Hand-over after the visit to the sprayer builder

They build multirotors that spray crops and need a brushless motor that drives the propeller directly, one per arm. Plan for 1,500 motors a year.

**Ratings**
- 48 V from a 12-cell battery, 100 rpm per volt without load.
- 60 A and 2,700 W at peak, held for 180 s, with 5.7 N m at the propeller.
- 160 N of lift on their 30 inch propeller.
- The rotor must stay on at a proof pull of 540 N along the axis.
- Their controller is sensorless and has three phases. It sits in the arm, and the motor's leads are soldered to it.

**Room and mass**
- At most 720 g with 600 mm leads.
- At most 105 mm across, leads apart, and 55 mm from the mounting face to the highest point.
- The arm ends in a clamp plate 48 mm across. Outside it the mounting face is open, and the lead exit may stand up to 10 mm out of that face.

**What it must fit**
- Three kinds of arm: four M4 on a 32 mm circle, four M4 on 40 mm, or four M3 on 30 mm. The last two are turned 45 degrees from the first. The screws come from the arm's side, and the leads leave in line with a 32 mm hole.
- Propeller: 10 mm centre bore and four M3 screws on a 23 mm circle.
- Their quick-release hub: eight M3 on a 35 mm circle.

**Surroundings**
- Fertiliser and pesticide mist, dust and rain, up to 45 °C. The aircraft is rinsed daily.
- Field workshops must be able to take the rotor off with hand tools.

**Our side**
We are a small motor maker with turning, milling and a winding bench. Coils are wound by hand, and the tooling money covers a few simple tools only.

# The design

**What the propeller asks for**

At 100 rpm per volt the torque constant is 60/(2π × 100) = 0.0955 N m/A, so 60 A gives 5.7 N m. The rating is consistent, and 48 V means 4,800 rpm without load. The bell carries 160 N of lift and a proof pull of 540 N. Blades also tilt the hub in turns and gusts. The brief gives no figure, so I allow 10 N m.

**Magnets outside, coils inside**

A rotor inside the coils is the first alternative. Coils and yoke take about 11.5 mm a side and a housing 2 mm, so at the full 105 mm the air gap would be 78 mm across. Torque goes with the square of that diameter. A rotor outside the coils has its gap at 83 mm in a motor only 91.6 mm wide, and its steel ring holds the magnets against their own centrifugal force. I take the outer rotor.

The stack is 18 mm high. The shear at the gap is 5.7/(2π × 0.0415² × 0.018) = 29 kPa, which is fair for a short peak with air through the coils. A slimmer motor with a 70 mm gap would need 18 × (83/70)² = 25 mm of stack. That puts the top at 56 mm, over the limit.

I use 36 teeth and 42 magnets. With 28 magnets each pole would carry half as much flux again, and the ring would grow from 1.8 to 2.7 mm, about 47 g more. The price of many poles is frequency: 21 pole pairs at 80 rev/s is 1,680 Hz. Eddy loss goes with the square of sheet thickness, so the core is 90 stamped sheets of 0.2 mm; 0.35 mm would triple that loss. The gap is 0.45 mm from magnet to steel, and 0.4 mm over the epoxy coat on the tooth tips.

**Winding, and getting 130 W out**

Each tooth gets 18.5 turns of 0.7 mm wire, in delta, with three parallel paths a phase. Nine uncut wires cover four teeth each, so the only solder joints are the three at the leads. One path is 74 turns of 49 mm, 3.6 m or 0.163 Ω, which makes 36 mΩ between leads. I estimate 100 rpm per volt from this.

At 60 A the copper makes 60² × 0.036 = 130 W cold. Over 180 s that is 23 kJ. Copper and core together hold about 130 J/K, so without air they would rise 180 K, too much for 180 °C wire on a 45 °C day. A sealed motor is therefore out, and I blow air through an open one.

Air enters the mounting face through seven vents under the coils and four slots inside the stator; the clamp plate covers nearly half of each slot. Eight blades under the cover throw it out through eight openings in the roof's sloping edge. Taking 130 W at a 40 K rise needs about 3 l/s; hot copper and the core's own loss add to that. The outlets' necks, about 16 × 2.5 mm each, pass that at 9 m/s, and the blade tips run at 19 m/s at 4,300 rpm, about the speed at full power. How much of the air passes between the coils, and how much goes round them, is to be tested.

Open to mist, the metal that isn't stainless needs protection: epoxy on the core, varnish on the coils, nickel on ring and magnets, anodising on base and cover, rubber seals in the bearings. The small propeller pin is still bare; in a stainless shaft and fertiliser mist its aluminium corrodes, so it must be anodised before release.

**A slim column for the bearings**

The arm's M3 holes on the 30 mm circle leave 27 mm between their inner edges, and the lower bearing goes in between them. A 28 mm bearing would break into them, so both are 6802, 15 × 24 × 5. Full lift is 0.15 of their static rating. They sit in a 26.8 mm column of the base. Its section over a bearing seat is 678 mm³, so 10 N m gives 15 MPa before any notch. The root has a 2.3 mm radius, though the M3 holes and the M4 holes on 32 mm cut into it in eight places. The stress there isn't shown: it must be worked out for fatigue, with a moment that the buyer confirms. The bearings' middles are 19.8 mm apart, so the same moment puts 505 N on each, about half its static rating: fit for a short peak only.

The outer rings are pressed by 0.02 mm. Aluminium outgrows steel by that much over about 72 K, near 92 °C, so retaining compound holds them as well.

Lift runs from cover to shaft head, down the shaft, through three M3 screws and a retainer into the lower inner ring, and from the outer ring into the base's shoulder. The screws clamp with about 1 kN each, 3 kN against the 540 N pull. A single central screw could be undone by one sense of rotation; three off the axis cannot. A wave washer between hub and upper inner ring pushes the bell up with about 30 N, the way lift does, so there is no end play to take up at take-off.

Drive torque goes from magnets to ring to cover to propeller and bypasses the shaft. The shaft can then be hollow, 10.5 mm inside, which saves about 17 g. It is stainless 420, hardened and ground because the upper ring slides on it.

**Turned aluminium, small moulds**

Base and cover are 6061-T6, turned from bar and milled. At 1,500 a year a casting die is beyond the tooling money, and the bearing, stator and ring seats would still need turning. On the base both bearing seats and the stator seat are cut in one chucking, because the 0.4 mm gap depends on them being concentric. The 7 mm floor gives the arm's screws their thread. The rotor ring is steel turned from tube, pressed 0.08 mm onto the cover and bonded. Only the nylon cap and the rubber boot need moulds, and both are small. The stamping die for the core's sheets is the third tool, and not a simple one: whether the money covers it stays open until it is priced.

Bearings, magnets, wire, wave washer, screws and sleeves are bought.

**Leads out through the face**

Three 14 AWG silicone leads leave through a window in the place of an eighth vent, leaning 30 degrees outward, clear of the clamp plate. A rubber boot seals the window. Epoxy cast behind it, round the middle joint and the outer leads' bends, takes a pull on the leads into the flange. There is no sensor wire.

**Putting it together and taking it apart**

The stack is bonded, coated, wound, soldered to its leads and varnished. The leads go through the window, the stator is bonded on its seat, and the exit is potted through the neighbouring vents. Bearings follow. The bell is assembled and balanced separately, then lowered in a guide because the magnets pull hard. Retainer, screws and cap close it from below.

In the field, the motor comes off the arm, the cap is picked out, three screws are undone and the bell pulls off. By hand the magnets can snap it back onto fingers, so each workshop gets a jack with its first motors: a plate on the base's M4 threads, with a central M6 screw that pushes the shaft 24 mm out with its 4 mm tip and lets it down again just as slowly. It isn't in the model yet and has to be drawn. The 7.2 cm³ of magnets at 1.35 T hold at most 5.2 J; over their 18 mm that is 290 N, or about 0.35 N m on the screw. Most of the way only the upper bearing guides the bell, so the shaft keeps its full thickness between the bearings. A waist of 14.6 mm would have 0.4 mm of play in that 5 mm ring, and the magnets, up to 13 mm further down, could swing 1 mm across a gap of 0.4 mm. The full shaft's 0.01 mm lets them swing 0.03 mm, besides the bearing's own tilt. The bearings are bonded and need heat to change. A damaged winding means a new base and stator.

**Check against the brief**

The model still has 18.5 turns a tooth.

- Across 91.6 mm, limit 105: met.
- Top of the centring pin 48.9 mm, limit 55: met.
- Lead exit 7.1 mm out of the face, limit 10: met by boot and sleeve. The leads need more room beyond that to bend, about 13 mm from the face at a radius of three diameters; the buyer must say whether the arm leaves it.
- Mass 650 g, or 700 g if the 600 mm leads, about 50 g, came on top, limit 720: expected. Most of the varnish and the balancing epoxy aren't in that sum, so the first motor must be weighed.
- Arm, propeller and quick-release patterns, and leads in line with a 32 mm hole, both at 0 degrees: met. The quick-release threads are only 4 mm long.
- 100 rpm per volt: estimated, to be tested.
- 5.7 N m at 60 A: expected with cold magnets. At 85 °C I expect 5% less, about 5.4 N m, so it is missed when hot. The cure is 19.5 turns a tooth, 5.4 × 19.5/18.5 = 5.7 N m, if the slots take them and a test with hot magnets bears out the 5%; cold they give only 95 rpm per volt, and 5% more copper heat, so before release the buyer must say whether the 100 may hold hot instead. The core's magnetic drag comes off all these torques and must be worked out before the turns are fixed.
- 2,700 W and 60 A for 180 s: to be tested, including the leads' temperature.
- 160 N of lift: in 45 °C air an ideal 30 inch propeller needs 2,010 W for it, 74% of 2,700 W. The copper alone takes 130 W, so the propeller must reach at least 78% of the ideal. That margin is thin; to be tested, and the buyer must first give the propeller's own power at 160 N. Over 2,570 W it takes a better or larger propeller.
- 540 N pull: the screws hold. It is half the bearing's static rating, so it is a proof load and no running load; to be tested.
- Rotor off with hand tools: to be tested with the jack, against the magnets' pull. At 0.35 N m a hand key turns its screw. Partway out one bearing alone guides the bell, so the trial must also show that the magnets don't scrape the coat off the tooth tips.
- Mist, dust and daily rinsing: to be tested. The cap has two small open notches, so behind it the bearing relies on its own seal.
- 1,500 a year: not shown. Hand winding is 36 × 18.5 = 666 turns a motor, a million a year; its time is not costed and must be set against what the bench can do.

design.py (build123d, millimetres) builds the pieces and their assembly, and ends with product, the parts list, where each made piece names the folder of its shop programs. Its other words: bodies: what moves as one, the first standing still; joins: how the copies of a body hold; joints: a tree, each at 0 in the pose drawn; flexible: thin and springy; cables: drawn only; order: each copy with the way it comes from, and how far; show: about six seconds of the product at work; stands: false if it is held, hung or bolted down; mounted: what a wall, door or bench holds; part_of: the larger machine; in_place: wound, tied or threaded where it sits; carries: the load of its use; yearly: how many are made in a year; spec: the ratings, loads, sizes and flows of such a product; drives: what moves each axis; tools: tool points with their payload. Part 1 of 2:

FILE: design.py
"""Outrunner for agricultural multirotors: 100 KV, with propeller pin, 36 teeth and 42 magnets.

Heights count along the axis from the mounting face, angles from the lead exit.
"""
import math

from build123d import *


# ---- Envelope and pose
OUTER_D = 91.6
HEIGHT = 43
EXIT_ANGLE = 202.5
CAP_ANGLE = 64
BELL_ANGLE = 115
BREAK = 0.2  # broken edges
LEAD_IN = 0.3  # chamfers of bores and spigots
TAP_DRILL = {3: 2.5, 4: 3.3}
PITCH = {3: 0.5, 4: 0.7}
DRILL_POINT = 118

# ---- Bearings: two 6802-2RS (ISO 15), the largest that pass the cap's opening and clear the M3 holes; full lift is 0.15 of their static rating
BEARING_BORE, BEARING_D, BEARING_W = 15, 24, 5
INNER_RING_D, OUTER_RING_BORE, SEAL_SINK = 17.9, 21.1, 0.3
LOWER_BEARING_Z, UPPER_BEARING_Z = 7.2, 27
LOWER_SHOULDER_Z = LOWER_BEARING_Z + BEARING_W
BEARING_SEAT = BEARING_D - 0.02  # N7; heat takes this press away at 90 C, so the rings are bonded as well
JOURNAL_D = BEARING_BORE - 0.01  # g6, so that the upper ring follows the wave washer
# The wave washer lifts the bell off the upper inner ring with 30 N, the way that the propeller pulls: no end play, and neither bearing runs slack
WAVE_BORE, WAVE_T, WAVES, WAVE_SPLIT = 14.4, 0.3, 3, 10  # split, it snaps into the shaft's groove and stays with the bell
WAVE_FREE, WAVE_FITTED = 1.2, 0.6  # 55 N/mm; pressed flat it is the bell's stop, and springs back; drawn at its free height

# ---- Stator
STATOR_Z, STACK_H = 11, 18  # stack height
SHEET = 0.2
SHEETS = round(STACK_H / SHEET)
TEETH, TOOTH_ANGLE = 36, 4
STATOR_D, STATOR_BORE, YOKE_D = 83, 60, 64.2  # bore and yoke
TOOTH_W, SHOE_X, SLOT_MOUTH, SLOT_CORNER = 2.5, 40.7, 1.7, 0.3
KEY_R, KEY_DEPTH, KEY_PLAY = 3.2, 0.8, 0.1  # round tab in the bore
KEY_X = STATOR_BORE / 2 - KEY_DEPTH + KEY_R
EPOXY, TIP_EPOXY = 0.1, 0.05  # green insulation, fused on the bonded stack; wiped thin on the tooth tips, which it keeps from rusting

# ---- Coils: 18.5 turns in two layers, 74 a path; in delta about 100 rpm/V and 36 milliohms between leads
WIRE_D, OVER_ENAMEL = 0.7, 0.75
COIL_FROM, COIL_TO = 32.7, 40.2
INNER_LEGS, OUTER_LEGS = 20, 17
LAYER_SKIP, COIL_TAIL = 0.9, 1.6
INNER_LAYER = TOOTH_W / 2 + EPOXY + OVER_ENAMEL / 2
OUTER_LAYER = INNER_LAYER + OVER_ENAMEL
COIL_END_Z = STATOR_Z - OUTER_LAYER - WIRE_D / 2

# ---- Base
RIM_H, RIM_CHAMFER, RIM_BORE = 7.5, 1, 88.6
RIM_GROOVE_Z, RIM_GROOVE_W, RIM_GROOVE_DEPTH = 4.6, 0.7, 0.4
FLANGE_T, FLOOR_T = 2.5, 7
STACK_PLAY = 0.12  # room for the epoxy that bonds the stack
SHOULDER_D, SEAT_D, SEAT_BORE = 62, STATOR_BORE - STACK_PLAY, 56
SHOULDER_CHAMFER = 0.4  # the winding passes this edge
BARE_D = SHOULDER_D + 0.2  # the stack's coat is masked inside this, where it is seated and bonded
SEAT_TOP, SEAT_CHAMFER = STATOR_Z + STACK_H + 0.5, 0.5
RELIEF_W, RELIEF_DEPTH = 0.7, 0.2  # undercuts at shoulders
COLUMN_D, COLUMN_TOP, COLUMN_BORE = 26.8, UPPER_BEARING_Z + BEARING_W, 22
ROOT_R = 2.3  # the column's root carries the propeller's moments
RECESS_D, RECESS_DEPTH = 25.2, 1.3
LIP_D, CATCH_D, CATCH_Z, CATCH_W = 24.1, 24.9, 5.3, 1.1  # snap groove
VENTS, VENT_PITCH, VENT_R, VENT_W, VENT_ARC = 7, 47, 37.3, 10, 23.5
VENT_ANGLES = [180 + VENT_PITCH * (k - VENTS // 2) for k in range(VENTS)]
SLOTS, SLOT_R, SLOT_W, SLOT_ARC, SLOT_DEPTH = 4, 24.4, 10, 50, 7.5
WINDOW_X, WINDOW_L, WINDOW_W, WINDOW_CORNER = 36.45, 7.3, 14, 3  # under the boot's foot
FLARE_L, FLARE_W = 8.6, 18.4  # the window is countersunk from inside, for the outer leads' bends
MOUNT_HOLES = 4
MOUNT_SETS = [(4, 32, 0), (4, 40, 45), (3, 30, 45)]  # ISO metric thread, pitch circle, first angle
MOUTH = 0.15  # chamfer of tapped holes

# ---- Cap
CAP_D, CAP_T = 25, 1.2
CAP_Z = RECESS_DEPTH - CAP_T
NOTCH_X, NOTCH_W, NOTCH_STEP = 10.5, 2.8, 0.3
HOOK_X, HOOK_T, HOOK_W = 11.3, 0.8, 2.4  # the stem stands close under its barb, so that a push bends it inward
BARB_D, NOSE_D, BARB_RAMP = 24.7, 23.4, 30
HOOK_CATCH, HOOK_LAND = CATCH_Z - CAP_Z + 0.15, 0.2
HOOK_TOP = HOOK_CATCH + HOOK_LAND + (BARB_D - NOSE_D) / 2 / math.tan(math.radians(BARB_RAMP))
DRAFT = 1

# ---- Rotor ring and magnets
RING_Z, RING_H, RING_BORE = 8.5, 23, 88  # the ring closes the magnets' flux
PLATING = 0.015  # nickel all over, against spray and rain
GLUE_GAP = 0.05  # plating and bond line under a magnet
MAGNETS, MAGNET_W, MAGNET_T, MAGNET_EDGE = 42, 4.8, 2, 0.3
MAGNET_R = RING_BORE / 2 - GLUE_GAP - MAGNET_T  # 0.45 mm of air gap, 0.4 over the teeth's coat

# ---- Cover, from the face that the ring stops on
COVER_Z = RING_Z + RING_H
COVER_RIM_H, COVER_TOP, COVER_TOP_D = 3.5, 8, 86.4
PAD_D, PAD_TOP, PAD_FOOT_D = 41, 10.5, 43
BOSS_D, BOSS_TOP = 30, HEIGHT - COVER_Z
MAGNET_STOP = STATOR_Z + STACK_H - COVER_Z
FINGER_TIP, FINGER_GAP, FINGER_D = MAGNET_STOP - 3, MAGNET_W + 0.2, RING_BORE - 0.1  # the fingers pilot the ring and key the magnets
RING_PRESS = 0.08  # twice IT7, over the plating; heat tightens it
SPIGOT_D, SPIGOT_BORE = RING_BORE - 2 * PLATING + RING_PRESS, 84.4
SKIRT_D, SKIRT_BORE = 30.4, 28
HUB_FACE = COLUMN_TOP + WAVE_FITTED - COVER_Z
BLADES, BLADE_W, BLADE_EDGE, CEILING, POCKET_CORNER = 8, 1.6, 2, 6.5, 3.5
HUB_D, POCKET_D = 31, 84
OUTLET_H, OUTLET_D, OUTLET_REACH = 2.5, 50, 40  # the fan draws air in through the base and throws it out here
HUB_THREAD, HUB_HOLES, HUB_CIRCLE = 3, BLADES, 35  # ISO metric M3, for a quick-release hub
PROP_THREAD, PROP_HOLES, PROP_CIRCLE, PROP_TAP, PROP_DRILL = 3, 4, 23, 6, 8  # ISO metric M3 for the propeller
HEAD_SEAT_D, HEAD_SEAT_DEPTH = 17.7, 1.6

# ---- Shaft: three screws draw the retainer hard on its end; lift goes from the hub through the retainer into the lower bearing
RETAINER_D, RETAINER_T, PILOT_D, PILOT_L, RETAINER_HOLE = 17.6, 3, 14.9, 0.8, 3.4
RETAINER_Z = LOWER_BEARING_Z - RETAINER_T
SHAFT_Z = LOWER_BEARING_Z + PILOT_L
HUB_PRESS = 0.04  # twice the reamed bore's H7
HEAD_D, HEAD_T = 17.5, 1.5
HEAD_Z = HEIGHT - HEAD_SEAT_DEPTH - SHAFT_Z
SHAFT_L = HEAD_Z + HEAD_T
UNDERCUT_D = 14.6
WAVE_GROOVE_D, WAVE_GROOVE = WAVE_BORE - 0.1, 1.5
HUB_SEAT_Z = COVER_Z + HUB_FACE - SHAFT_Z
HOLLOW_D, HOLLOW_DEPTH = 10.5, 24
PLUG_D, PLUG_L, PIN_D, PIN_L, PIN_CHAMFER = 11, 5, 10, 6, 0.8  # the pin fits a propeller's 10 mm bore
PLUG_PLAY = 0.04  # room for the retaining compound
SCREW_D, SCREW_L, SCREW_HEAD_D, SCREW_HEAD_H, SCREW_KEY = 3, 8, 5.7, 1.65, 2  # ISO 7380 M3 x 8, at 0.6 N m for 1 kN each
SCREWS, SCREW_CIRCLE, SCREW_TAP, SCREW_DRILL = 3, 9, 5, 6.5  # off the axis, so that neither way of turning undoes them

# ---- Lead exit
LEAD_D = 3.5  # 14 AWG in silicone
BOOT_LEAN, PASSAGE_X, BOOT_REACH = 30, 37, 6.3
SHRINK_WALL, SLEEVE_L, SLEEVE_PROUD = 0.25, 3.5, 0.7
SLEEVE_W, SLEEVE_H = 3 * LEAD_D + 2 * SHRINK_WALL, LEAD_D + 2 * SHRINK_WALL
BOOT_FOOT, FOOT_CORNER = (14.2, 8.9), 4.2  # the bead on the mounting face; fuller at its inner corners, so that the neck's wall fills
BOOT_WAIST, BOOT_MOUTH = (12.5, 6.1), (12.3, 5.4)
BOOT_LIP, LIP_T = (20.6, 10.5), 1.5
BOOT_SQUEEZE = 0.15  # on the sleeves, and in the window
BEND_FROM, BEND_TO, BEND_EASE = 4.2, 22, 6  # the outer leads turn from so far inside the spout to this angle, at three diameters' radius
POTTING_ARC = 30
LEAD_RUNS = [
    [(-51.5, -19, 30), (-59.5, -27, 26), (-67.5, -37, 22.5), (-75, -48, 19), (-83.5, -63, 13.5), (-93, -84, 6), (-101, -106, LEAD_D / 2)],
    [(-51.5, -20, 25.5), (-59.5, -28, 22.5), (-67.5, -38.5, 19), (-74.5, -50, 15.5), (-83, -66, 10.5), (-90, -86, 4.5), (-96, -108, LEAD_D / 2)],
    [(-46, -17, 22), (-51.5, -23, 18.5), (-59, -35, 14.5), (-66.5, -49, 11), (-73.5, -64, 8), (-81, -82, 5.5), (-90, -108, LEAD_D / 2)],
]

# ---- Phase joints: lead and tails are stripped, meshed and soldered, in an adhesive-lined sleeve that laps both; two lie on the coil ends, the middle one in the boot's neck
JOINT_R, JOINT_FROM, JOINT_TO = 36, 20, 44
JOINT_Z = COIL_END_Z - LEAD_D / 2 - SHRINK_WALL
SPLICE_FROM, SPLICE_TO = 29, 41
MIDDLE_SPLICE_D, MIDDLE_SPLICE_L = 3, 5.5  # 4.4 mm2 of copper in 7 mm2
JACKET_LAP, TAIL_LAP = 3.5, 0.8  # of the middle sleeve
BLOB_D = 4.6
BLOBS = {"U": (47, 36.6, 3.6), "V": (315, 35.5, 3.6)}  # angle, radius, height

# ---- Bundles: the six uncut tails of each corner of the delta, twisted together; each as (angle, radius, height) from its splice to its last pair of tails
TAILS_JOIN = {"U": (55, 169, 289), "V": (307, 209, 89), "W": (13, 129, 249)}  # two tails come in at each of these angles
STRANDS, LAY_STEP, TWIST_STEP = 4, 2, 30  # six at the splice and two at the far end; drawn with four all along
STRAND_R = OVER_ENAMEL / 2 / math.sin(math.pi / STRANDS)
BUNDLE_D = 2 * STRAND_R + WIRE_D
LANE_CLEAR, LANE_STEP = 1.3, 1.35  # varnished in a gauge ring, they stay 1.3 off the shoulder and 1.2 off the flange
LANE_R, LANE_Z = SHOULDER_D / 2 + LANE_CLEAR + BUNDLE_D / 2, COIL_END_Z - BUNDLE_D / 2
LANE_W, LANE_V = (LANE_R, LANE_Z), (LANE_R, LANE_Z - 2 * LANE_STEP)
LANE_U = (LANE_R + math.sqrt(BUNDLE_D**2 - LANE_STEP**2), LANE_Z - LANE_STEP)  # nested between the other two
ELBOW_TOP = LANE_Z - 0.2  # the middle tails turn out of their splice to this height
ELBOW_R = ELBOW_TOP / math.cos(math.radians(BOOT_LEAN)) - MIDDLE_SPLICE_L
BED_FROM, BED_IN, BED_OUT, BED_TOP = 119, 0.4, 2.2, STATOR_Z - 0.5  # from this angle on the bundles lie together, and the varnish fills the valleys over them
BUNDLES = {
    "U": [(SPLICE_TO, JOINT_R, JOINT_Z), (63, JOINT_R, LANE_Z), (93, JOINT_R, LANE_Z), (BED_FROM, *LANE_U), (TAILS_JOIN["U"][-1], *LANE_U)],
    "V": [(360 - SPLICE_TO, JOINT_R, JOINT_Z), (295, *LANE_V), (TAILS_JOIN["V"][-1], *LANE_V)],
    "W": [(5, PASSAGE_X - ELBOW_TOP * math.tan(math.radians(BOOT_LEAN)), ELBOW_TOP), (31, *LANE_W), (TAILS_JOIN["W"][-1], *LANE_W)],
}

BOTTOM = (Align.CENTER, Align.CENTER, Align.MIN)


def polar(radius, angle, z=0):
    return Vector(radius * math.cos(math.radians(angle)), radius * math.sin(math.radians(angle)), z)


def point_length(d):
    return d / 2 / math.tan(math.radians(DRILL_POINT / 2))


def half_section(*corners):
    """A turned outline through (diameter, height) corners, ready to revolve."""
    with BuildSketch(Plane.XZ) as section:
        with BuildLine():
            Polyline([(d / 2, z) for d, z in corners], close=True)
        make_face()
    return section.sketch.faces()


def collar(bore, outside, length, edge):
    """The outline of a plain ring with its four edges broken."""
    e, d = edge, 2 * edge
    return half_section((bore + d, 0), (outside - d, 0), (outside, e), (outside, length - e), (outside - d, length), (bore + d, length), (bore, length - e), (bore, e))


def blind_thread(thread, tapped, drilled):
    """A tapped hole down from z = 0: chamfer, thread, core and drill point."""
    core = TAP_DRILL[thread]
    with BuildPart() as hole:
        revolve(half_section((0, 0), (thread + 2 * MOUTH, 0), (thread, -MOUTH), (thread, -tapped), (core, -tapped), (core, -drilled), (0, -drilled - point_length(core))), Axis.Z)
    return hole.part


def make_base():
    with BuildPart() as base:
        # flange with its rim, floor, stator seat and bearing column
        revolve(half_section(
            (0, 0), (OUTER_D - 2 * RIM_CHAMFER, 0), (OUTER_D, RIM_CHAMFER), (OUTER_D, RIM_H - BREAK), (OUTER_D - 2 * BREAK, RIM_H),
            (RIM_BORE, RIM_H), (RIM_BORE, FLANGE_T), (SHOULDER_D, FLANGE_T), (SHOULDER_D, STATOR_Z - SHOULDER_CHAMFER), (SHOULDER_D - 2 * SHOULDER_CHAMFER, STATOR_Z),
            (SEAT_D - 2 * RELIEF_DEPTH, STATOR_Z), (SEAT_D - 2 * RELIEF_DEPTH, STATOR_Z + RELIEF_W), (SEAT_D, STATOR_Z + RELIEF_W),
            (SEAT_D, SEAT_TOP - SEAT_CHAMFER), (SEAT_D - 2 * SEAT_CHAMFER, SEAT_TOP), (SEAT_BORE, SEAT_TOP), (SEAT_BORE, FLOOR_T),
            (COLUMN_D, FLOOR_T), (COLUMN_D, COLUMN_TOP - LEAD_IN), (COLUMN_D - 2 * LEAD_IN, COLUMN_TOP), (0, COLUMN_TOP)), Axis.Z)
        fillet(base.edges().filter_by(GeomType.CIRCLE).filter_by_position(Axis.Z, FLOOR_T, FLOOR_T).sort_by(SortBy.RADIUS)[0], ROOT_R)
        # cap recess, snap groove and the two bearing seats with their shoulder
        revolve(half_section(
            (0, 0), (RECESS_D, 0), (RECESS_D, RECESS_DEPTH), (LIP_D + 2 * LEAD_IN, RECESS_DEPTH), (LIP_D, RECESS_DEPTH + LEAD_IN), (LIP_D, CATCH_Z),
            (CATCH_D, CATCH_Z), (CATCH_D, CATCH_Z + CATCH_W), (BEARING_SEAT + 2 * LEAD_IN, CATCH_Z + CATCH_W), (BEARING_SEAT, CATCH_Z + CATCH_W + LEAD_IN),
            (BEARING_SEAT, LOWER_SHOULDER_Z), (COLUMN_BORE, LOWER_SHOULDER_Z), (COLUMN_BORE, UPPER_BEARING_Z), (BEARING_SEAT, UPPER_BEARING_Z),
            (BEARING_SEAT, COLUMN_TOP - LEAD_IN), (BEARING_SEAT + 2 * LEAD_IN, COLUMN_TOP), (0, COLUMN_TOP)), Axis.Z, mode=Mode.SUBTRACT)
        # groove round the rim
        with BuildSketch(Plane.XY.offset(RIM_GROOVE_Z)):
            Circle(OUTER_D / 2 + 1)
            Circle(OUTER_D / 2 - RIM_GROOVE_DEPTH, mode=Mode.SUBTRACT)
        extrude(amount=RIM_GROOVE_W, mode=Mode.SUBTRACT)
        # coil vents and the lead window
        with BuildSketch():
            for angle in VENT_ANGLES:
                SlotArc(CenterArc((0, 0), VENT_R, angle - VENT_ARC / 2, VENT_ARC, mode=Mode.PRIVATE), VENT_W)
            with Locations((WINDOW_X, 0)):
                RectangleRounded(WINDOW_L, WINDOW_W, WINDOW_CORNER)
        extrude(amount=FLANGE_T, mode=Mode.SUBTRACT)
        with BuildSketch(Plane.XY.offset(FLANGE_T)):
            with Locations((WINDOW_X, 0)):
                RectangleRounded(FLARE_L, FLARE_W, WINDOW_CORNER)
        extrude(amount=-FLANGE_T, taper=45, mode=Mode.SUBTRACT)
        # air slots through the floor
        with BuildSketch():
            for k in range(SLOTS):
                SlotArc(CenterArc((0, 0), SLOT_R, 360 * k / SLOTS - SLOT_ARC / 2, SLOT_ARC, mode=Mode.PRIVATE), SLOT_W)
        extrude(amount=SLOT_DEPTH, mode=Mode.SUBTRACT)
        # keyway that clocks the stack
        with Locations(polar(KEY_X, TOOTH_ANGLE, STATOR_Z)):
            Cylinder(KEY_R, SEAT_TOP - STATOR_Z, align=BOTTOM, mode=Mode.SUBTRACT)
        # tapped mounting holes
        for thread, circle, first in MOUNT_SETS:
            with PolarLocations(circle / 2, MOUNT_HOLES, first):
                Cylinder(thread / 2, FLOOR_T + ROOT_R, align=BOTTOM, mode=Mode.SUBTRACT)
                Cone(thread / 2 + MOUTH, thread / 2, MOUTH, align=BOTTOM, mode=Mode.SUBTRACT)
    return base.part


def hook_front(z):
    return HOOK_X + (z - CAP_T) * math.tan(math.radians(DRAFT))


def make_cap():
    back, taper, outside = HOOK_X - HOOK_T, hook_front(HOOK_TOP) - HOOK_X, CAP_D + 2
    with BuildPart() as cap:
        Cylinder(CAP_D / 2, CAP_T, align=BOTTOM)
        # a stepped notch over each barb, for a pick and for the mould's steel
        for inner, depth in ((NOTCH_X, NOTCH_STEP), (HOOK_X, CAP_T)):
            with BuildSketch():
                with PolarLocations(inner, 2):
                    Rectangle(CAP_D / 2, NOTCH_W, align=(Align.MIN, Align.CENTER))
            extrude(amount=depth, mode=Mode.SUBTRACT)
        # two snap hooks
        with BuildSketch(Plane.XZ):
            with BuildLine():
                Polyline((back, CAP_T), (HOOK_X, CAP_T), (hook_front(HOOK_CATCH), HOOK_CATCH), (CAP_D / 2, HOOK_CATCH),
                         (CAP_D / 2, HOOK_TOP), (back + taper, HOOK_TOP), close=True)
            make_face()
            mirror(about=Plane.YZ)
        extrude(amount=HOOK_W / 2, both=True)
        # their barbs are round like the bore, with a ramp
        revolve(half_section((BARB_D, HOOK_CATCH), (BARB_D, HOOK_CATCH + HOOK_LAND), (NOSE_D, HOOK_TOP), (outside, HOOK_TOP), (outside, HOOK_CATCH)), Axis.Z, mode=Mode.SUBTRACT)
    return cap.part


def slot_corners(coat=0):
    """One winding slot between the teeth at 0 and at one pitch, and out through the rim, less its coat: (point, corner radius)."""
    half, flank, shoe, mouth = 180 / TEETH, TOOTH_W / 2 + coat, SHOE_X - coat, SLOT_MOUTH / 2 - coat
    root = Vector(math.sqrt((YOKE_D / 2 + coat) ** 2 - flank**2), flank).rotate(Axis.Z, -half)
    neck = Vector(shoe, flank).rotate(Axis.Z, -half)
    lip = Vector(shoe / math.cos(math.radians(half)) + mouth * math.tan(math.radians(half)), -mouth)
    side = [(root, SLOT_CORNER - coat), (neck, SLOT_CORNER - coat), (lip, 0), (Vector(STATOR_D / 2 + 0.4, -mouth), 0)]
    return [(p.rotate(Axis.Z, half), r) for p, r in side + [(Vector(p.X, -p.Y), r) for p, r in reversed(side)]]


def slot_outline(coat=0):
    corners = slot_corners(coat)
    with BuildSketch() as slot:
        Polygon(*[p for p, _ in corners], align=None)
        fillet([v for v in slot.vertices() if any(r and (Vector(v) - p).length < 1e-6 for p, r in corners)], SLOT_CORNER - coat)
    return slot.sketch


def make_lamination():
    slot = slot_outline()
    with BuildPart() as lamination:
        with BuildSketch():
            Circle(STATOR_D / 2)
            Circle(STATOR_BORE / 2, mode=Mode.SUBTRACT)
            with Locations((KEY_X, 0)):
                Circle(KEY_R - KEY_PLAY)
            with PolarLocations(0, TEETH):
                add(slot, mode=Mode.SUBTRACT)
        extrude(amount=SHEET)
    return lamination.part


def make_core_coat():
    """The epoxy skin of the whole stack: slot walls, both end faces and the tooth tips."""
    lined, bare = slot_outline(EPOXY), slot_outline()
    with BuildPart() as coat:
        with BuildSketch(Plane.XY.offset(-EPOXY)):
            Circle(STATOR_D / 2 + TIP_EPOXY)
            Circle(BARE_D / 2, mode=Mode.SUBTRACT)
            with PolarLocations(0, TEETH):
                add(lined, mode=Mode.SUBTRACT)
        extrude(amount=STACK_H + 2 * EPOXY)
        # less the stack itself
        with BuildSketch():
            Circle(STATOR_D / 2)
            with PolarLocations(0, TEETH):
                add(bare, mode=Mode.SUBTRACT)
        extrude(amount=STACK_H, mode=Mode.SUBTRACT)
    return coat.part


def coil_legs():
    """Where the wire lies in the slots: out along the tooth in the inner layer, back in the outer."""
    inner = [COIL_FROM + (COIL_TO - COIL_FROM) * k / INNER_LEGS for k in range(INNER_LEGS)]
    first, last = COIL_TO - LAYER_SKIP, COIL_FROM + OVER_ENAMEL
    outer = [COIL_TO] + [first + (last - first) * k / (OUTER_LEGS - 2) for k in range(OUTER_LEGS - 1)]
    return [Vector(x, (INNER_LAYER if k < INNER_LEGS else OUTER_LAYER) * (1 if k % 2 else -1)) for k, x in enumerate(inner + outer)]


def coil_ends():
    """The start, on the base side, and the finish, on the cover side."""
    legs = coil_legs()
    return legs[0] - Vector(0, 0, COIL_TAIL), legs[-1] + Vector(0, 0, STACK_H + COIL_TAIL)


def make_coil():
    legs, (start, finish), up = coil_legs(), coil_ends(), Vector(0, 0, 1)
    with BuildPart() as coil:
        with BuildLine() as wire:
            at = start
            for k, (leg, following) in enumerate(zip(legs, legs[1:])):
                level, way = (up * 0, -up) if k % 2 else (up * STACK_H, up)
                Line(at, leg + level)
                at = following + level
                TangentArc(leg + level, at, tangent=way)
            Line(at, finish)
        with BuildSketch(Plane(start)):
            Circle(WIRE_D / 2)
        sweep(path=wire.wire())
    return coil.part


def bundle_point(phase, angle):
    """The middle of a bundle, which eases from each of its places to the next."""
    for (a0, r0, z0), (a1, r1, z1) in zip(BUNDLES[phase], BUNDLES[phase][1:]):
        if min(a0, a1) <= angle <= max(a0, a1):
            share = (1 - math.cos(math.pi * (angle - a0) / (a1 - a0))) / 2
            return polar(r0 + (r1 - r0) * share, angle, z0 + (z1 - z0) * share)


def bundle_planes(phase):
    """Cross-sections along a bundle, from its splice on."""
    first, last = BUNDLES[phase][0][0], BUNDLES[phase][-1][0]
    step = LAY_STEP if last > first else -LAY_STEP
    elbow = [Plane(BOOT * Pos(ELBOW_R, 0, MIDDLE_SPLICE_L) * Rot(0, turn, 0) * Pos(-ELBOW_R, 0, 0) * Rot(0, 0, BOOT_LEAN - 90)) for turn in (0, 22.5, 45, 67.5)]
    return elbow * (phase == "W") + [Plane(bundle_point(phase, a), x_dir=polar(1, a), z_dir=polar(step, a + 90)) for a in range(first, last + step, step)]


def make_bundle(phase):
    with BuildSketch() as strands:
        Circle(STRAND_R - WIRE_D / 4)
        with PolarLocations(STRAND_R, STRANDS), Locations(Rot(0, 0, 180)):
            Circle(WIRE_D / 2)
    with BuildPart() as bundle:
        loft([plane * Rot(0, 0, TWIST_STEP * k) * strands.face() for k, plane in enumerate(bundle_planes(phase))])
    return bundle.part


def bundle_room(phase, sections):
    """The room that a bundle takes in what is poured round its start."""
    with BuildPart() as room:
        for plane in bundle_planes(phase)[:sections]:
            with BuildSketch(plane):
                Circle(BUNDLE_D / 2)
        loft()
    return room.part


def sleeve_room(side):
    with BuildPart() as room:
        with BuildSketch(Plane.XZ.rotated((0, 0, min(side * JOINT_FROM, side * JOINT_TO)))):
            with Locations((JOINT_R, JOINT_Z)):
                Circle(LEAD_D / 2 + SHRINK_WALL)
        revolve(axis=Axis.Z, revolution_arc=JOINT_TO - JOINT_FROM)
    return room.part


def make_varnish():
    """The dip coats and bonds the whole winding; it is drawn only where it beds the three bundles on the coil ends."""
    with BuildPart() as bed:
        with BuildSketch(Plane.XZ.rotated((0, 0, BED_FROM))):
            Polygon((LANE_R + BED_IN, LANE_Z), (LANE_U[0], LANE_Z), (LANE_R + BED_OUT, COIL_END_Z), (LANE_R + BED_OUT, BED_TOP), (LANE_R + BED_IN, BED_TOP), align=None)
            with Locations(LANE_W):
                Circle(BUNDLE_D / 2, mode=Mode.SUBTRACT)
        revolve(axis=Axis.Z, revolution_arc=TAILS_JOIN["W"][-1] - BED_FROM)
        # less the round ends of the coils
        with Locations((0, 0, STATOR_Z)), PolarLocations(LANE_R, TEETH, TOOTH_ANGLE):
            Cylinder(OUTER_LAYER + OVER_ENAMEL / 2, COIL_TO - COIL_FROM, rotation=(0, 90, 0), mode=Mode.SUBTRACT)
    return bed.part


def make_splice():
    arc = SPLICE_TO - SPLICE_FROM
    with BuildPart() as splice:
        with BuildSketch(Plane.XZ.rotated((0, 0, -arc / 2))):
            with Locations((JOINT_R, 0)):
                Circle(LEAD_D / 2)
        revolve(axis=Axis.Z, revolution_arc=arc)
    return splice.part


def make_splice_sleeve():
    arc = JOINT_TO - JOINT_FROM
    with BuildPart() as sleeve:
        with BuildSketch(Plane.XZ.rotated((0, 0, -arc / 2))):
            with Locations((JOINT_R, 0)):
                Circle(LEAD_D / 2 + SHRINK_WALL)
                Circle(LEAD_D / 2, mode=Mode.SUBTRACT)
        revolve(axis=Axis.Z, revolution_arc=arc)
    return sleeve.part


def make_middle_splice():
    with BuildPart() as splice:
        Cylinder(MIDDLE_SPLICE_D / 2, MIDDLE_SPLICE_L, align=BOTTOM)
    return splice.part


def middle_sleeve_outside():
    """(Diameter, height) from the lead's jacket, over the splice, to the tails."""
    wall = 2 * SHRINK_WALL
    return [(LEAD_D + wall, -JACKET_LAP), (LEAD_D + wall, SHRINK_WALL), (MIDDLE_SPLICE_D + wall, 1), (MIDDLE_SPLICE_D + wall, MIDDLE_SPLICE_L + TAIL_LAP)]


def make_middle_sleeve():
    with BuildPart() as sleeve:
        revolve(half_section(*middle_sleeve_outside(), (MIDDLE_SPLICE_D, MIDDLE_SPLICE_L + TAIL_LAP), (MIDDLE_SPLICE_D, 0), (LEAD_D, 0), (LEAD_D, -JACKET_LAP)), Axis.Z)
    return sleeve.part


def make_sealant(phase):
    """A blob on the coil ends that closes a sleeve and beds its bundle."""
    angle, radius, height = BLOBS[phase]
    rooms = [bundle_room(phase, 9), sleeve_room(1 if angle < 180 else -1)]
    with BuildPart() as blob:
        with Locations(polar(radius, angle, COIL_END_Z)):
            Cylinder(BLOB_D / 2, height, align=(Align.CENTER, Align.CENTER, Align.MAX))
        fillet(blob.edges().sort_by(Axis.Z)[0], 0.45 * BLOB_D)
        add(rooms, mode=Mode.SUBTRACT)
    return blob.part


def lead_bend(side):
    """An outer lead's middle line, from inside the spout into its sleeve."""
    start, end = (BOOT * Pos(side * LEAD_D, 0, -BEND_FROM)).position, polar(JOINT_R, side * BEND_TO, JOINT_Z)
    return Edge.make_bezier(start, start + Plane(BOOT).z_dir * BEND_EASE, end - polar(BEND_EASE, side * (BEND_TO + 90)), end)


def boot_face():
    """The mounting face at the window's middle, as the boot sees it: its own z runs inward along the leads."""
    return Plane(Rot(BOOT_LEAN, 0, 0) * Pos(0, PASSAGE_X - WINDOW_X, 0))


def boot_passage(reach):
    """Straight and tight in the spout, then a trumpet that the outer leads lie in as they turn aside."""
    bend, height, sections = lead_bend(1).moved(BOOT.inverse()), SLEEVE_H - 2 * BOOT_SQUEEZE, []
    for k in range(7):
        middle, slant = bend @ (k / 8), (bend % (k / 8)).Z
        stretch = LEAD_D / slant / (height - middle.Y)  # the ends are the slanting leads' own ovals
        with BuildSketch(Plane.XY.shift_origin((0, middle.Y / 2, 0)).offset(middle.Z)) as section:
            SlotCenterToCenter(2 * middle.X / stretch, height - middle.Y)
            scale(by=(stretch, 1, 1))
        sections.append(section.sketch.face())
    with BuildPart() as passage:
        loft(sections)
        extrude(sections[0], reach, dir=(0, 0, -1))
        extrude(sections[-1], reach, dir=(0, 0, 1))
    return passage.part


def make_boot(hollow=True):
    face = boot_face()
    with BuildPart() as boot:
        # spout, flaring from the oval mouth to its foot on the mounting face
        with BuildSketch(face) as foot:
            Rectangle(*BOOT_FOOT)
            fillet(foot.vertices().group_by(Axis.Y)[0], FOOT_CORNER)
            fillet(foot.vertices().group_by(Axis.Y)[-1], WINDOW_CORNER)
        with BuildSketch(Plane(Pos(0, 0, -BOOT_REACH / 2) * Rot(BOOT_LEAN / 2, 0, 0) * Pos(0, 0.3, 0))):
            RectangleRounded(*BOOT_WAIST, BOOT_MOUTH[1] / 2)
        with BuildSketch(Plane.XY.offset(-BOOT_REACH)):
            RectangleRounded(*BOOT_MOUTH, BOOT_MOUTH[1] / 2 - 0.1)
        loft()
        # neck, tight in the window and filling its countersink
        with BuildSketch(face):
            RectangleRounded(WINDOW_W, WINDOW_L + 2 * BOOT_SQUEEZE, WINDOW_CORNER)
        extrude(amount=FLANGE_T)
        with BuildSketch(face.offset(FLANGE_T)):
            RectangleRounded(FLARE_W + 2 * BOOT_SQUEEZE, FLARE_L + 2 * BOOT_SQUEEZE, WINDOW_CORNER)
        extrude(amount=-FLANGE_T, taper=45)
        # lip behind the flange
        with BuildSketch(face.offset(FLANGE_T)):
            RectangleRounded(*BOOT_LIP, WINDOW_CORNER + 1)
        extrude(amount=LIP_T)
        if hollow:
            add(boot_passage(BOOT_REACH), mode=Mode.SUBTRACT)
    return boot.part


def make_lead_sleeve():
    with BuildPart() as sleeve:
        with BuildSketch():
            SlotOverall(SLEEVE_W, SLEEVE_H)
            SlotOverall(SLEEVE_W - 2 * SHRINK_WALL, SLEEVE_H - 2 * SHRINK_WALL, mode=Mode.SUBTRACT)
        extrude(amount=SLEEVE_L)
    return sleeve.part


def make_potting():
    """The leads' anchor: a block of epoxy between flange and coil ends, cast round the boot's lip, both bends and all three sleeves."""
    rooms = [BOOT * make_boot(), bundle_room("W", 15), sleeve_room(1), sleeve_room(-1)]
    with BuildPart() as middle:
        revolve(half_section((0, -JACKET_LAP), *middle_sleeve_outside(), (0, MIDDLE_SPLICE_L + TAIL_LAP)), Axis.Z)
    with BuildPart() as potting:
        with BuildSketch(Plane.XY.offset(FLANGE_T)):
            SlotArc(CenterArc((0, 0), JOINT_R, -POTTING_ARC / 2, POTTING_ARC, mode=Mode.PRIVATE), 2 * JOINT_R - SHOULDER_D)
        extrude(amount=COIL_END_Z - FLANGE_T)
        for room in (*rooms, BOOT * middle.part):
            add(room, mode=Mode.SUBTRACT)
        for bend in (lead_bend(1), lead_bend(-1)):
            with BuildSketch(Plane(bend @ 0, z_dir=bend % 0)):
                Circle(LEAD_D / 2)
            sweep(path=bend, mode=Mode.SUBTRACT)
    return potting.part


def make_rotor_ring():
    with BuildPart() as ring:
        revolve(collar(RING_BORE, OUTER_D, RING_H, LEAD_IN), Axis.Z)
    return ring.part


def make_magnet():
    with BuildPart() as magnet:
        with BuildSketch():
            Circle(RING_BORE / 2 - GLUE_GAP)
            Circle(MAGNET_R, mode=Mode.SUBTRACT)
            Rectangle(RING_BORE, MAGNET_W, align=(Align.MIN, Align.CENTER), mode=Mode.INTERSECT)
        extrude(amount=STACK_H)
        fillet(magnet.edges().filter_by(Axis.Z), MAGNET_EDGE)
    return magnet.part


def fan_pocket(inset=0):
    """The room between two fan blades, about the x axis, or its outline so much further in."""
    with BuildSketch() as pocket:
        Circle(POCKET_D / 2 - inset)
        Circle(HUB_D / 2 + inset, mode=Mode.SUBTRACT)
        apex = Vector((BLADE_W / 2 + inset) / math.sin(math.pi / BLADES), 0)
        Polygon(apex, apex + polar(OUTER_D, -180 / BLADES), apex + polar(OUTER_D, 180 / BLADES), align=None, mode=Mode.INTERSECT)
        if inset < POCKET_CORNER:
            fillet(pocket.vertices().filter_by(lambda v: abs(v.Y) > 1), POCKET_CORNER - inset)
    return pocket.sketch


def make_cover():
    pocket, prop_hole = fan_pocket(), blind_thread(PROP_THREAD, PROP_TAP, PROP_DRILL)
    with BuildPart() as cover:
        # rim, spigot, roof, propeller boss, hub and the skirt over the bearing column
        revolve(half_section(
            (SPIGOT_BORE, FINGER_TIP), (FINGER_D - 2 * LEAD_IN, FINGER_TIP), (FINGER_D, FINGER_TIP + LEAD_IN),
            (FINGER_D, MAGNET_STOP), (SPIGOT_D, MAGNET_STOP + LEAD_IN), (SPIGOT_D, 0),
            (OUTER_D - 2 * BREAK, 0), (OUTER_D, BREAK), (OUTER_D, COVER_RIM_H), (COVER_TOP_D, COVER_TOP), (PAD_FOOT_D, COVER_TOP), (PAD_D, PAD_TOP),
            (BOSS_D, PAD_TOP), (BOSS_D, BOSS_TOP - LEAD_IN), (BOSS_D - 2 * LEAD_IN, BOSS_TOP),
            (HEAD_SEAT_D, BOSS_TOP), (HEAD_SEAT_D, BOSS_TOP - HEAD_SEAT_DEPTH), (BEARING_BORE + 2 * LEAD_IN, BOSS_TOP - HEAD_SEAT_DEPTH),
            (BEARING_BORE, BOSS_TOP - HEAD_SEAT_DEPTH - LEAD_IN), (BEARING_BORE, HUB_FACE + BREAK), (BEARING_BORE + 2 * BREAK, HUB_FACE),
            (SKIRT_BORE, HUB_FACE), (SKIRT_BORE, MAGNET_STOP), (SKIRT_D, MAGNET_STOP), (SKIRT_D, BLADE_EDGE), (SPIGOT_BORE, BLADE_EDGE)), Axis.Z)
        # pockets that leave the fan blades
        with BuildSketch(Plane.XY.offset(BLADE_EDGE)):
            with PolarLocations(0, BLADES):
                add(pocket)
        extrude(amount=CEILING - BLADE_EDGE, mode=Mode.SUBTRACT)
        # an air outlet from each pocket
        with BuildSketch(Plane.XY.offset(CEILING - OUTLET_H)):
            with PolarLocations(OUTLET_REACH + OUTLET_D / 2, BLADES):
                Circle(OUTLET_D / 2)
        extrude(amount=OUTLET_H, mode=Mode.SUBTRACT)
        # gaps that leave a finger between each two magnets
        with BuildSketch(Plane.XY.offset(FINGER_TIP)):
            with PolarLocations(MAGNET_R + MAGNET_T / 2, MAGNETS):
                Rectangle(2 * MAGNET_T, FINGER_GAP)
        extrude(amount=MAGNET_STOP - FINGER_TIP, mode=Mode.SUBTRACT)
        # tapped holes: through for the hub, blind for the propeller
        with Locations((0, 0, PAD_TOP)), PolarLocations(HUB_CIRCLE / 2, HUB_HOLES):
            CounterSinkHole(HUB_THREAD / 2, HUB_THREAD / 2 + MOUTH, PAD_TOP - CEILING, 90)
        with Locations((0, 0, BOSS_TOP)), PolarLocations(PROP_CIRCLE / 2, PROP_HOLES):
            add(prop_hole, mode=Mode.SUBTRACT)
    return cover.part


def make_shaft():
    d, seat, floor, screw_hole = JOURNAL_D, BEARING_BORE + HUB_PRESS, SHAFT_L - HOLLOW_DEPTH, blind_thread(SCREW_D, SCREW_TAP, SCREW_DRILL)
    with BuildPart() as shaft:
        # one journal for both bearings, so that the upper one guides the bell on its way out, the wave washer's groove, the hub's press seat, an undercut and the head
        revolve(half_section(
            (0, 0), (d - 2 * LEAD_IN, 0), (d, LEAD_IN),
            (d, HUB_SEAT_Z - WAVE_GROOVE), (WAVE_GROOVE_D, HUB_SEAT_Z - WAVE_GROOVE), (WAVE_GROOVE_D, HUB_SEAT_Z), (seat, HUB_SEAT_Z),
            (seat, HEAD_Z - RELIEF_W), (UNDERCUT_D, HEAD_Z - RELIEF_W), (UNDERCUT_D, HEAD_Z),
            (HEAD_D, HEAD_Z), (HEAD_D, SHAFT_L - BREAK), (HEAD_D - 2 * BREAK, SHAFT_L), (0, SHAFT_L)), Axis.Z)
        # the hollow and the pin's seat
        revolve(half_section(
            (0, floor - point_length(HOLLOW_D)), (HOLLOW_D, floor),
            (HOLLOW_D, SHAFT_L - PLUG_L), (PLUG_D, SHAFT_L - PLUG_L), (PLUG_D, SHAFT_L - LEAD_IN), (PLUG_D + 2 * LEAD_IN, SHAFT_L), (0, SHAFT_L)),
            Axis.Z, mode=Mode.SUBTRACT)
        # threads for the retaining screws
        with Locations(Rot(180, 0, 0)), PolarLocations(SCREW_CIRCLE / 2, SCREWS):
            add(screw_hole, mode=Mode.SUBTRACT)
    return shaft.part


def make_propeller_pin():
    d, top = PLUG_D - PLUG_PLAY, PLUG_L + PIN_L
    with BuildPart() as pin:
        revolve(half_section((0, 0), (d - 2 * LEAD_IN, 0), (d, LEAD_IN), (d, PLUG_L), (PIN_D, PLUG_L), (PIN_D, top - PIN_CHAMFER), (PIN_D - 2 * PIN_CHAMFER, top), (0, top)), Axis.Z)
    return pin.part


def make_wave_washer():
    with BuildPart() as washer:
        for angle in range(WAVE_SPLIT // 2, 360, WAVE_SPLIT):
            with BuildSketch(Plane.XZ.rotated((0, 0, angle))):
                with Locations(((WAVE_BORE + INNER_RING_D) / 4, (WAVE_FREE - WAVE_T) / 2 * math.cos(math.radians(WAVES * angle)))):
                    Rectangle((INNER_RING_D - WAVE_BORE) / 2, WAVE_T)
        loft()
    return washer.part


def make_retainer():
    top = RETAINER_T + PILOT_L
    with BuildPart() as retainer:
        revolve(half_section((0, 0), (RETAINER_D - 2 * BREAK, 0), (RETAINER_D, BREAK), (RETAINER_D, RETAINER_T), (PILOT_D, RETAINER_T),
                             (PILOT_D, top - LEAD_IN), (PILOT_D - 2 * LEAD_IN, top), (0, top)), Axis.Z)
        with PolarLocations(SCREW_CIRCLE / 2, SCREWS):
            Hole(RETAINER_HOLE / 2)
    return retainer.part


def make_retaining_screw():
    with BuildPart() as screw:
        with BuildSketch(Plane.XZ):
            with BuildLine():
                side = Polyline((SCREW_KEY / 2 + BREAK, SCREW_HEAD_H), (0, SCREW_HEAD_H), (0, -SCREW_L), (SCREW_D / 2 - LEAD_IN, -SCREW_L), (SCREW_D / 2, LEAD_IN - SCREW_L),
                                (SCREW_D / 2, 0), (SCREW_HEAD_D / 2, 0), (SCREW_HEAD_D / 2, 0.25))
                RadiusArc(side @ 0, side @ 1, SCREW_D)
            make_face()
        revolve(axis=Axis.Z)
        with BuildSketch(Plane.XY.offset(SCREW_HEAD_H)):
            RegularPolygon(SCREW_KEY / 2, 6, major_radius=False)
        extrude(amount=-0.6 * SCREW_HEAD_H, mode=Mode.SUBTRACT)
    return screw.part


def make_bearing_inner():
    with BuildPart() as ring:
        Cylinder(INNER_RING_D / 2, BEARING_W, align=BOTTOM)
        Hole(BEARING_BORE / 2)
        chamfer(ring.edges().filter_by(GeomType.CIRCLE).group_by(SortBy.RADIUS)[0], LEAD_IN)
    return ring.part


def make_bearing_outer():
    seal = INNER_RING_D + 0.1
    with BuildPart() as ring:
        revolve(half_section(
            (seal, SEAL_SINK), (OUTER_RING_BORE, SEAL_SINK), (OUTER_RING_BORE, 0), (BEARING_D - 2 * LEAD_IN, 0), (BEARING_D, LEAD_IN),
            (BEARING_D, BEARING_W - LEAD_IN), (BEARING_D - 2 * LEAD_IN, BEARING_W), (OUTER_RING_BORE, BEARING_W),
            (OUTER_RING_BORE, BEARING_W - SEAL_SINK), (seal, BEARING_W - SEAL_SINK)), Axis.Z)
    return ring.part


MOTOR = Pos(0, 0, OUTER_D / 2) * Rot(-90, 0, 0) * Rot(0, 0, -EXIT_ANGLE)
BOOT = Pos(PASSAGE_X, 0, 0) * Rot(0, 0, 90) * Rot(-BOOT_LEAN, 0, 0)


def at(z, angle=0):
    return MOTOR * Location((0, 0, z), (0, 0, angle))


def tooth(k):
    return TOOTH_ANGLE + 360 / TEETH * k

if __name__ == "__main__":
    lamination, coil, magnet = make_lamination(), make_coil(), make_magnet()
    inner, outer = make_bearing_inner(), make_bearing_outer()
    splice, sleeve, screw = make_splice(), make_splice_sleeve(), make_retaining_screw()
    assembly = Compound(children=[
        at(0) * make_base(),  # Base-1
        at(CAP_Z, CAP_ANGLE) * make_cap(),  # Cap-1
        *[at(STATOR_Z + k * SHEET, TOOTH_ANGLE) * lamination for k in range(SHEETS)],  # Lamination
        at(STATOR_Z, TOOTH_ANGLE) * make_core_coat(),  # Core coat-1
        *[at(STATOR_Z, tooth(k)) * coil for k in range(TEETH)],  # Coil
        at(0) * make_bundle("U"),  # Bundle U-1
        at(0) * make_bundle("V"),  # Bundle V-1
        at(0) * make_bundle("W"),  # Bundle W-1
        *[at(JOINT_Z, side * (SPLICE_FROM + SPLICE_TO) / 2) * splice for side in (1, -1)],  # Splice
        *[at(JOINT_Z, side * (JOINT_FROM + JOINT_TO) / 2) * sleeve for side in (1, -1)],  # Splice sleeve
        at(0) * make_varnish(),  # Varnish-1
        at(0) * make_sealant("U"),  # Sealant U-1
        at(0) * make_sealant("V"),  # Sealant V-1
        at(0) * make_potting(),  # Potting-1
        MOTOR * BOOT * make_middle_splice(),  # Middle splice-1
        MOTOR * BOOT * make_middle_sleeve(),  # Middle sleeve-1
        MOTOR * BOOT * make_boot(),  # Boot-1
        MOTOR * BOOT * Pos(0, 0, -BOOT_REACH - SLEEVE_PROUD) * make_lead_sleeve(),  # Lead sleeve-1
        *[at(z) * outer for z in (LOWER_BEARING_Z, UPPER_BEARING_Z)],  # Bearing outer ring
        *[at(z) * inner for z in (LOWER_BEARING_Z, UPPER_BEARING_Z)],  # Bearing inner ring
        at(COLUMN_TOP + WAVE_FITTED / 2) * make_wave_washer(),  # Wave washer-1
        at(COVER_Z, BELL_ANGLE) * make_cover(),  # Cover-1
        at(SHAFT_Z) * make_shaft(),  # Shaft-1
        at(SHAFT_Z + SHAFT_L - PLUG_L) * make_propeller_pin(),  # Propeller pin-1
        at(RING_Z) * make_rotor_ring(),  # Rotor ring-1
        *[at(STATOR_Z, BELL_ANGLE + 360 / MAGNETS * k) * magnet for k in range(MAGNETS)],  # Magnet
        at(RETAINER_Z) * make_retainer(),  # Retainer-1
        *[at(RETAINER_Z, 360 / SCREWS * k) * Pos(SCREW_CIRCLE / 2, 0) * Rot(180, 0, 0) * screw for k in range(SCREWS)],  # Retaining screw
    ])


# ---- Wiring
def station(place, way):
    return ["stator", [round(v, 2) for v in place], [round(v, 2) for v in way.normalized()]]


def strand(points):
    """A cable's stations on the fixed body: a smooth line through points of the product's frame."""
    ways = [points[1] - points[0], *(b - a for a, b in zip(points, points[2:])), points[-1] - points[-2]]
    return [station(p, way) for p, way in zip(points, ways)]


def placed(point, frame=MOTOR):
    return (frame * Pos(point)).position


def coil_end(k, which):
    """Start (0) or finish (1) of the coil on tooth k."""
    return coil_ends()[which].rotate(Axis.Z, tooth(k)) + Vector(0, 0, STATOR_Z)


def enamelled(*points):
    return {"d": WIRE_D, "finish": "copper", "through": strand([placed(p) for p in points])}


def tail(k, phase):
    """From a coil's start, down the valley beside it and round the other bundles, into its own: the same wire all the way."""
    angle, past = tooth(k) - 180 / TEETH, (BUNDLE_D + OVER_ENAMEL) / 2
    turn = min(((a - angle + 180) % 360 - 180 for a in TAILS_JOIN[phase]), key=abs)
    way = [(LANE_R + past, COIL_END_Z - WIRE_D / 2)] * 2
    if phase == "V" and 180 < angle < 270:  # outside the nested bundle
        way[1:] = [(LANE_U[0] + past, LANE_U[1] + WIRE_D), (LANE_U[0] + past - 0.3, LANE_U[1] - WIRE_D)]
    along = [polar(r, angle + turn * (i + 0.5) / (len(way) + 0.2), z) for i, (r, z) in enumerate(way)]
    return enamelled(coil_end(k, 0), polar(COIL_FROM, angle + 0.5, COIL_END_Z + WIRE_D / 2), *along, bundle_point(phase, round(angle + turn) % 360))


def winding():
    """Nine paths, each one uncut wire from splice to splice over four teeth, three in parallel on each side of the delta; teeth n, n+1, n+7, n+6 give the sequence AabBCcaABbcC."""
    wires = []
    for path, n in enumerate(range(0, TEETH, 4)):
        for k in (n, n + 6):
            a, b = coil_end(k, 1), coil_end(k + 1, 1)
            wires.append(enamelled(a, polar(YOKE_D / 2 - WIRE_D, tooth(k) + 1, a.Z + WIRE_D), b))
        a, b = coil_end(n + 1, 0), coil_end(n + 7, 0)
        wires.append(enamelled(a, *(polar(YOKE_D / 2, tooth(n + 1 + i) + 5, COIL_END_Z + OVER_ENAMEL * (0.7 - i / 4)) for i in range(5)), b))
        wires += [tail(n, "WUV"[path % 3]), tail(n + 6, "WUV"[(path + 1) % 3])]
    return wires


def lead(side, run):
    mouth, outward = placed((side * LEAD_D, 0, -BOOT_REACH - SLEEVE_PROUD), BOOT), -Plane(BOOT).z_dir
    inside = [(BOOT.position, outward)]
    if side:
        bend = lead_bend(side)
        inside = [(polar(JOINT_R, side * SPLICE_FROM, JOINT_Z), polar(1, side * (SPLICE_FROM - 90))), *((bend @ t, -(bend % t)) for t in (1, 0.75, 0.5, 0.25, 0))]
    stations = [station(placed(p), placed(p + way) - placed(p)) for p, way in (*inside, (mouth, outward))]
    return {"d": LEAD_D, "finish": "black rubber", "through": stations + strand([placed(mouth), *map(Vector, run)])[1:]}


def names(piece, count):
    return [f"{piece}-{k + 1}" for k in range(count)]


def point(radius, angle, z):
    return [round(v, 2) for v in placed(polar(radius, angle, z))]


STACK = names("Lamination", SHEETS)
COILS, POLES, RETAINING_SCREWS = names("Coil", TEETH), names("Magnet", MAGNETS), names("Retaining screw", SCREWS)
TOP, UNDER = [0, 1, 0], [0, -1, 0]
SPOUT = [round(v, 3) for v in -Plane(MOTOR * BOOT).z_dir]
BLACK = "#1d1c1d anodised"
CORE_STEEL = "electrical steel M270-35A"
SHRINK = "rubber"
MAGNET_WIRE = {"bought": f"enamelled copper wire {WIRE_D}, 180 C, from the spool", "material": "copper", "finish": "copper", "flexible": True}
PEAK_TORQUE, THRUST = 5.7, 160

product = {
    "name": "Agricultural drone motor, 100 KV",
    "yearly": 1500,
    "part_of": "agricultural multirotor",
    "stands": False,
    "mounted": ["Base-1"],  # the mounting screws, and the propeller with its plate and screws, come loose and are left out
    "pieces": {
        "Base": {"folder": "base", "material": "aluminium 6061-T6", "finish": BLACK},
        "Cap": {"folder": "cap", "material": "PA6", "finish": "#2b2b2d plastic"},
        "Lamination": {"folder": "lamination", "material": CORE_STEEL, "finish": "blackened steel"},
        "Core coat": {"bought": "epoxy resin coating powder, green, 180 C", "material": "epoxy", "finish": "#4a6b2a paint", "grams": 2.9},
        # Coils, links, tails and bundles are nine uncut lengths of one wire, wound by hand on the coated teeth; it is stripped and soldered only in the three splices.
        # Each coil and each bundle is drawn as a piece of its own
        "Coil": MAGNET_WIRE,
        **{f"Bundle {phase}": MAGNET_WIRE for phase in BUNDLES},
        "Varnish": {"bought": "impregnating resin varnish, amber, 180 C", "material": "epoxy", "finish": "#9a5224 plastic"},
        "Splice": {"bought": "solder splice for 14 AWG", "material": "copper", "finish": "tin"},
        "Middle splice": {"bought": "short solder splice for 14 AWG", "material": "copper", "finish": "tin"},
        "Splice sleeve": {"bought": "adhesive-lined heat-shrink tube 4.8, black", "material": SHRINK, "finish": "black plastic"},
        "Middle sleeve": {"bought": "adhesive-lined heat-shrink tube 4.8, black, short", "material": SHRINK, "finish": "black plastic"},
        **{f"Sealant {phase}": {"bought": "neutral-cure silicone sealant", "material": "silicone", "finish": "#6e626c plastic"} for phase in BLOBS},
        "Potting": {"bought": "thixotropic epoxy potting compound, black, 155 C", "material": "epoxy", "finish": "black plastic", "grams": 1.3},
        "Boot": {"folder": "boot", "material": "rubber EPDM", "finish": "black rubber"},
        "Lead sleeve": {"bought": "heat-shrink tube 9.5", "material": SHRINK, "finish": "#55555a plastic"},
        # 7.4 g a bearing; balls, cage and both rubber seals are drawn as part of the outer ring
        "Bearing outer ring": {"bought": "BEARING 6802", "grams": 5},
        "Bearing inner ring": {"bought": "BEARING 6802", "grams": 2.4},
        "Wave washer": {"bought": f"split wave washer, 17-7PH, {WAVE_BORE} x {INNER_RING_D} x {WAVE_T}, {WAVES} waves, {WAVE_FREE} free, 30 N at {WAVE_FITTED}",
                        "material": "stainless spring steel 301", "finish": "stainless steel", "flexible": True},
        "Cover": {"folder": "cover", "material": "aluminium 6061-T6", "finish": BLACK},
        "Shaft": {"folder": "shaft", "material": "stainless steel 420", "finish": "stainless steel"},
        "Propeller pin": {"folder": "propeller_pin", "material": "aluminium 7075-T6", "finish": "aluminium"},
        "Rotor ring": {"folder": "rotor_ring", "material": "structural steel S355", "finish": "nickel"},
        "Magnet": {"bought": f"arc magnet N45SH {STACK_H} x {MAGNET_W} x {MAGNET_T}, nickel plated", "material": "steel", "finish": "nickel", "grams": 1.3},
        "Retainer": {"folder": "retainer", "material": "stainless steel 303", "finish": "stainless steel"},
        "Retaining screw": {"bought": f"ISO7380 M{SCREW_D}x{SCREW_L}", "finish": "stainless steel"},
    },
    "bodies": {
        "stator": ["Base-1"],
        "bell": ["Cover-1", "Rotor ring-1", *POLES, "Shaft-1", "Propeller pin-1", "Wave washer-1",
                 *names("Bearing inner ring", 2), "Retainer-1", *RETAINING_SCREWS],
    },
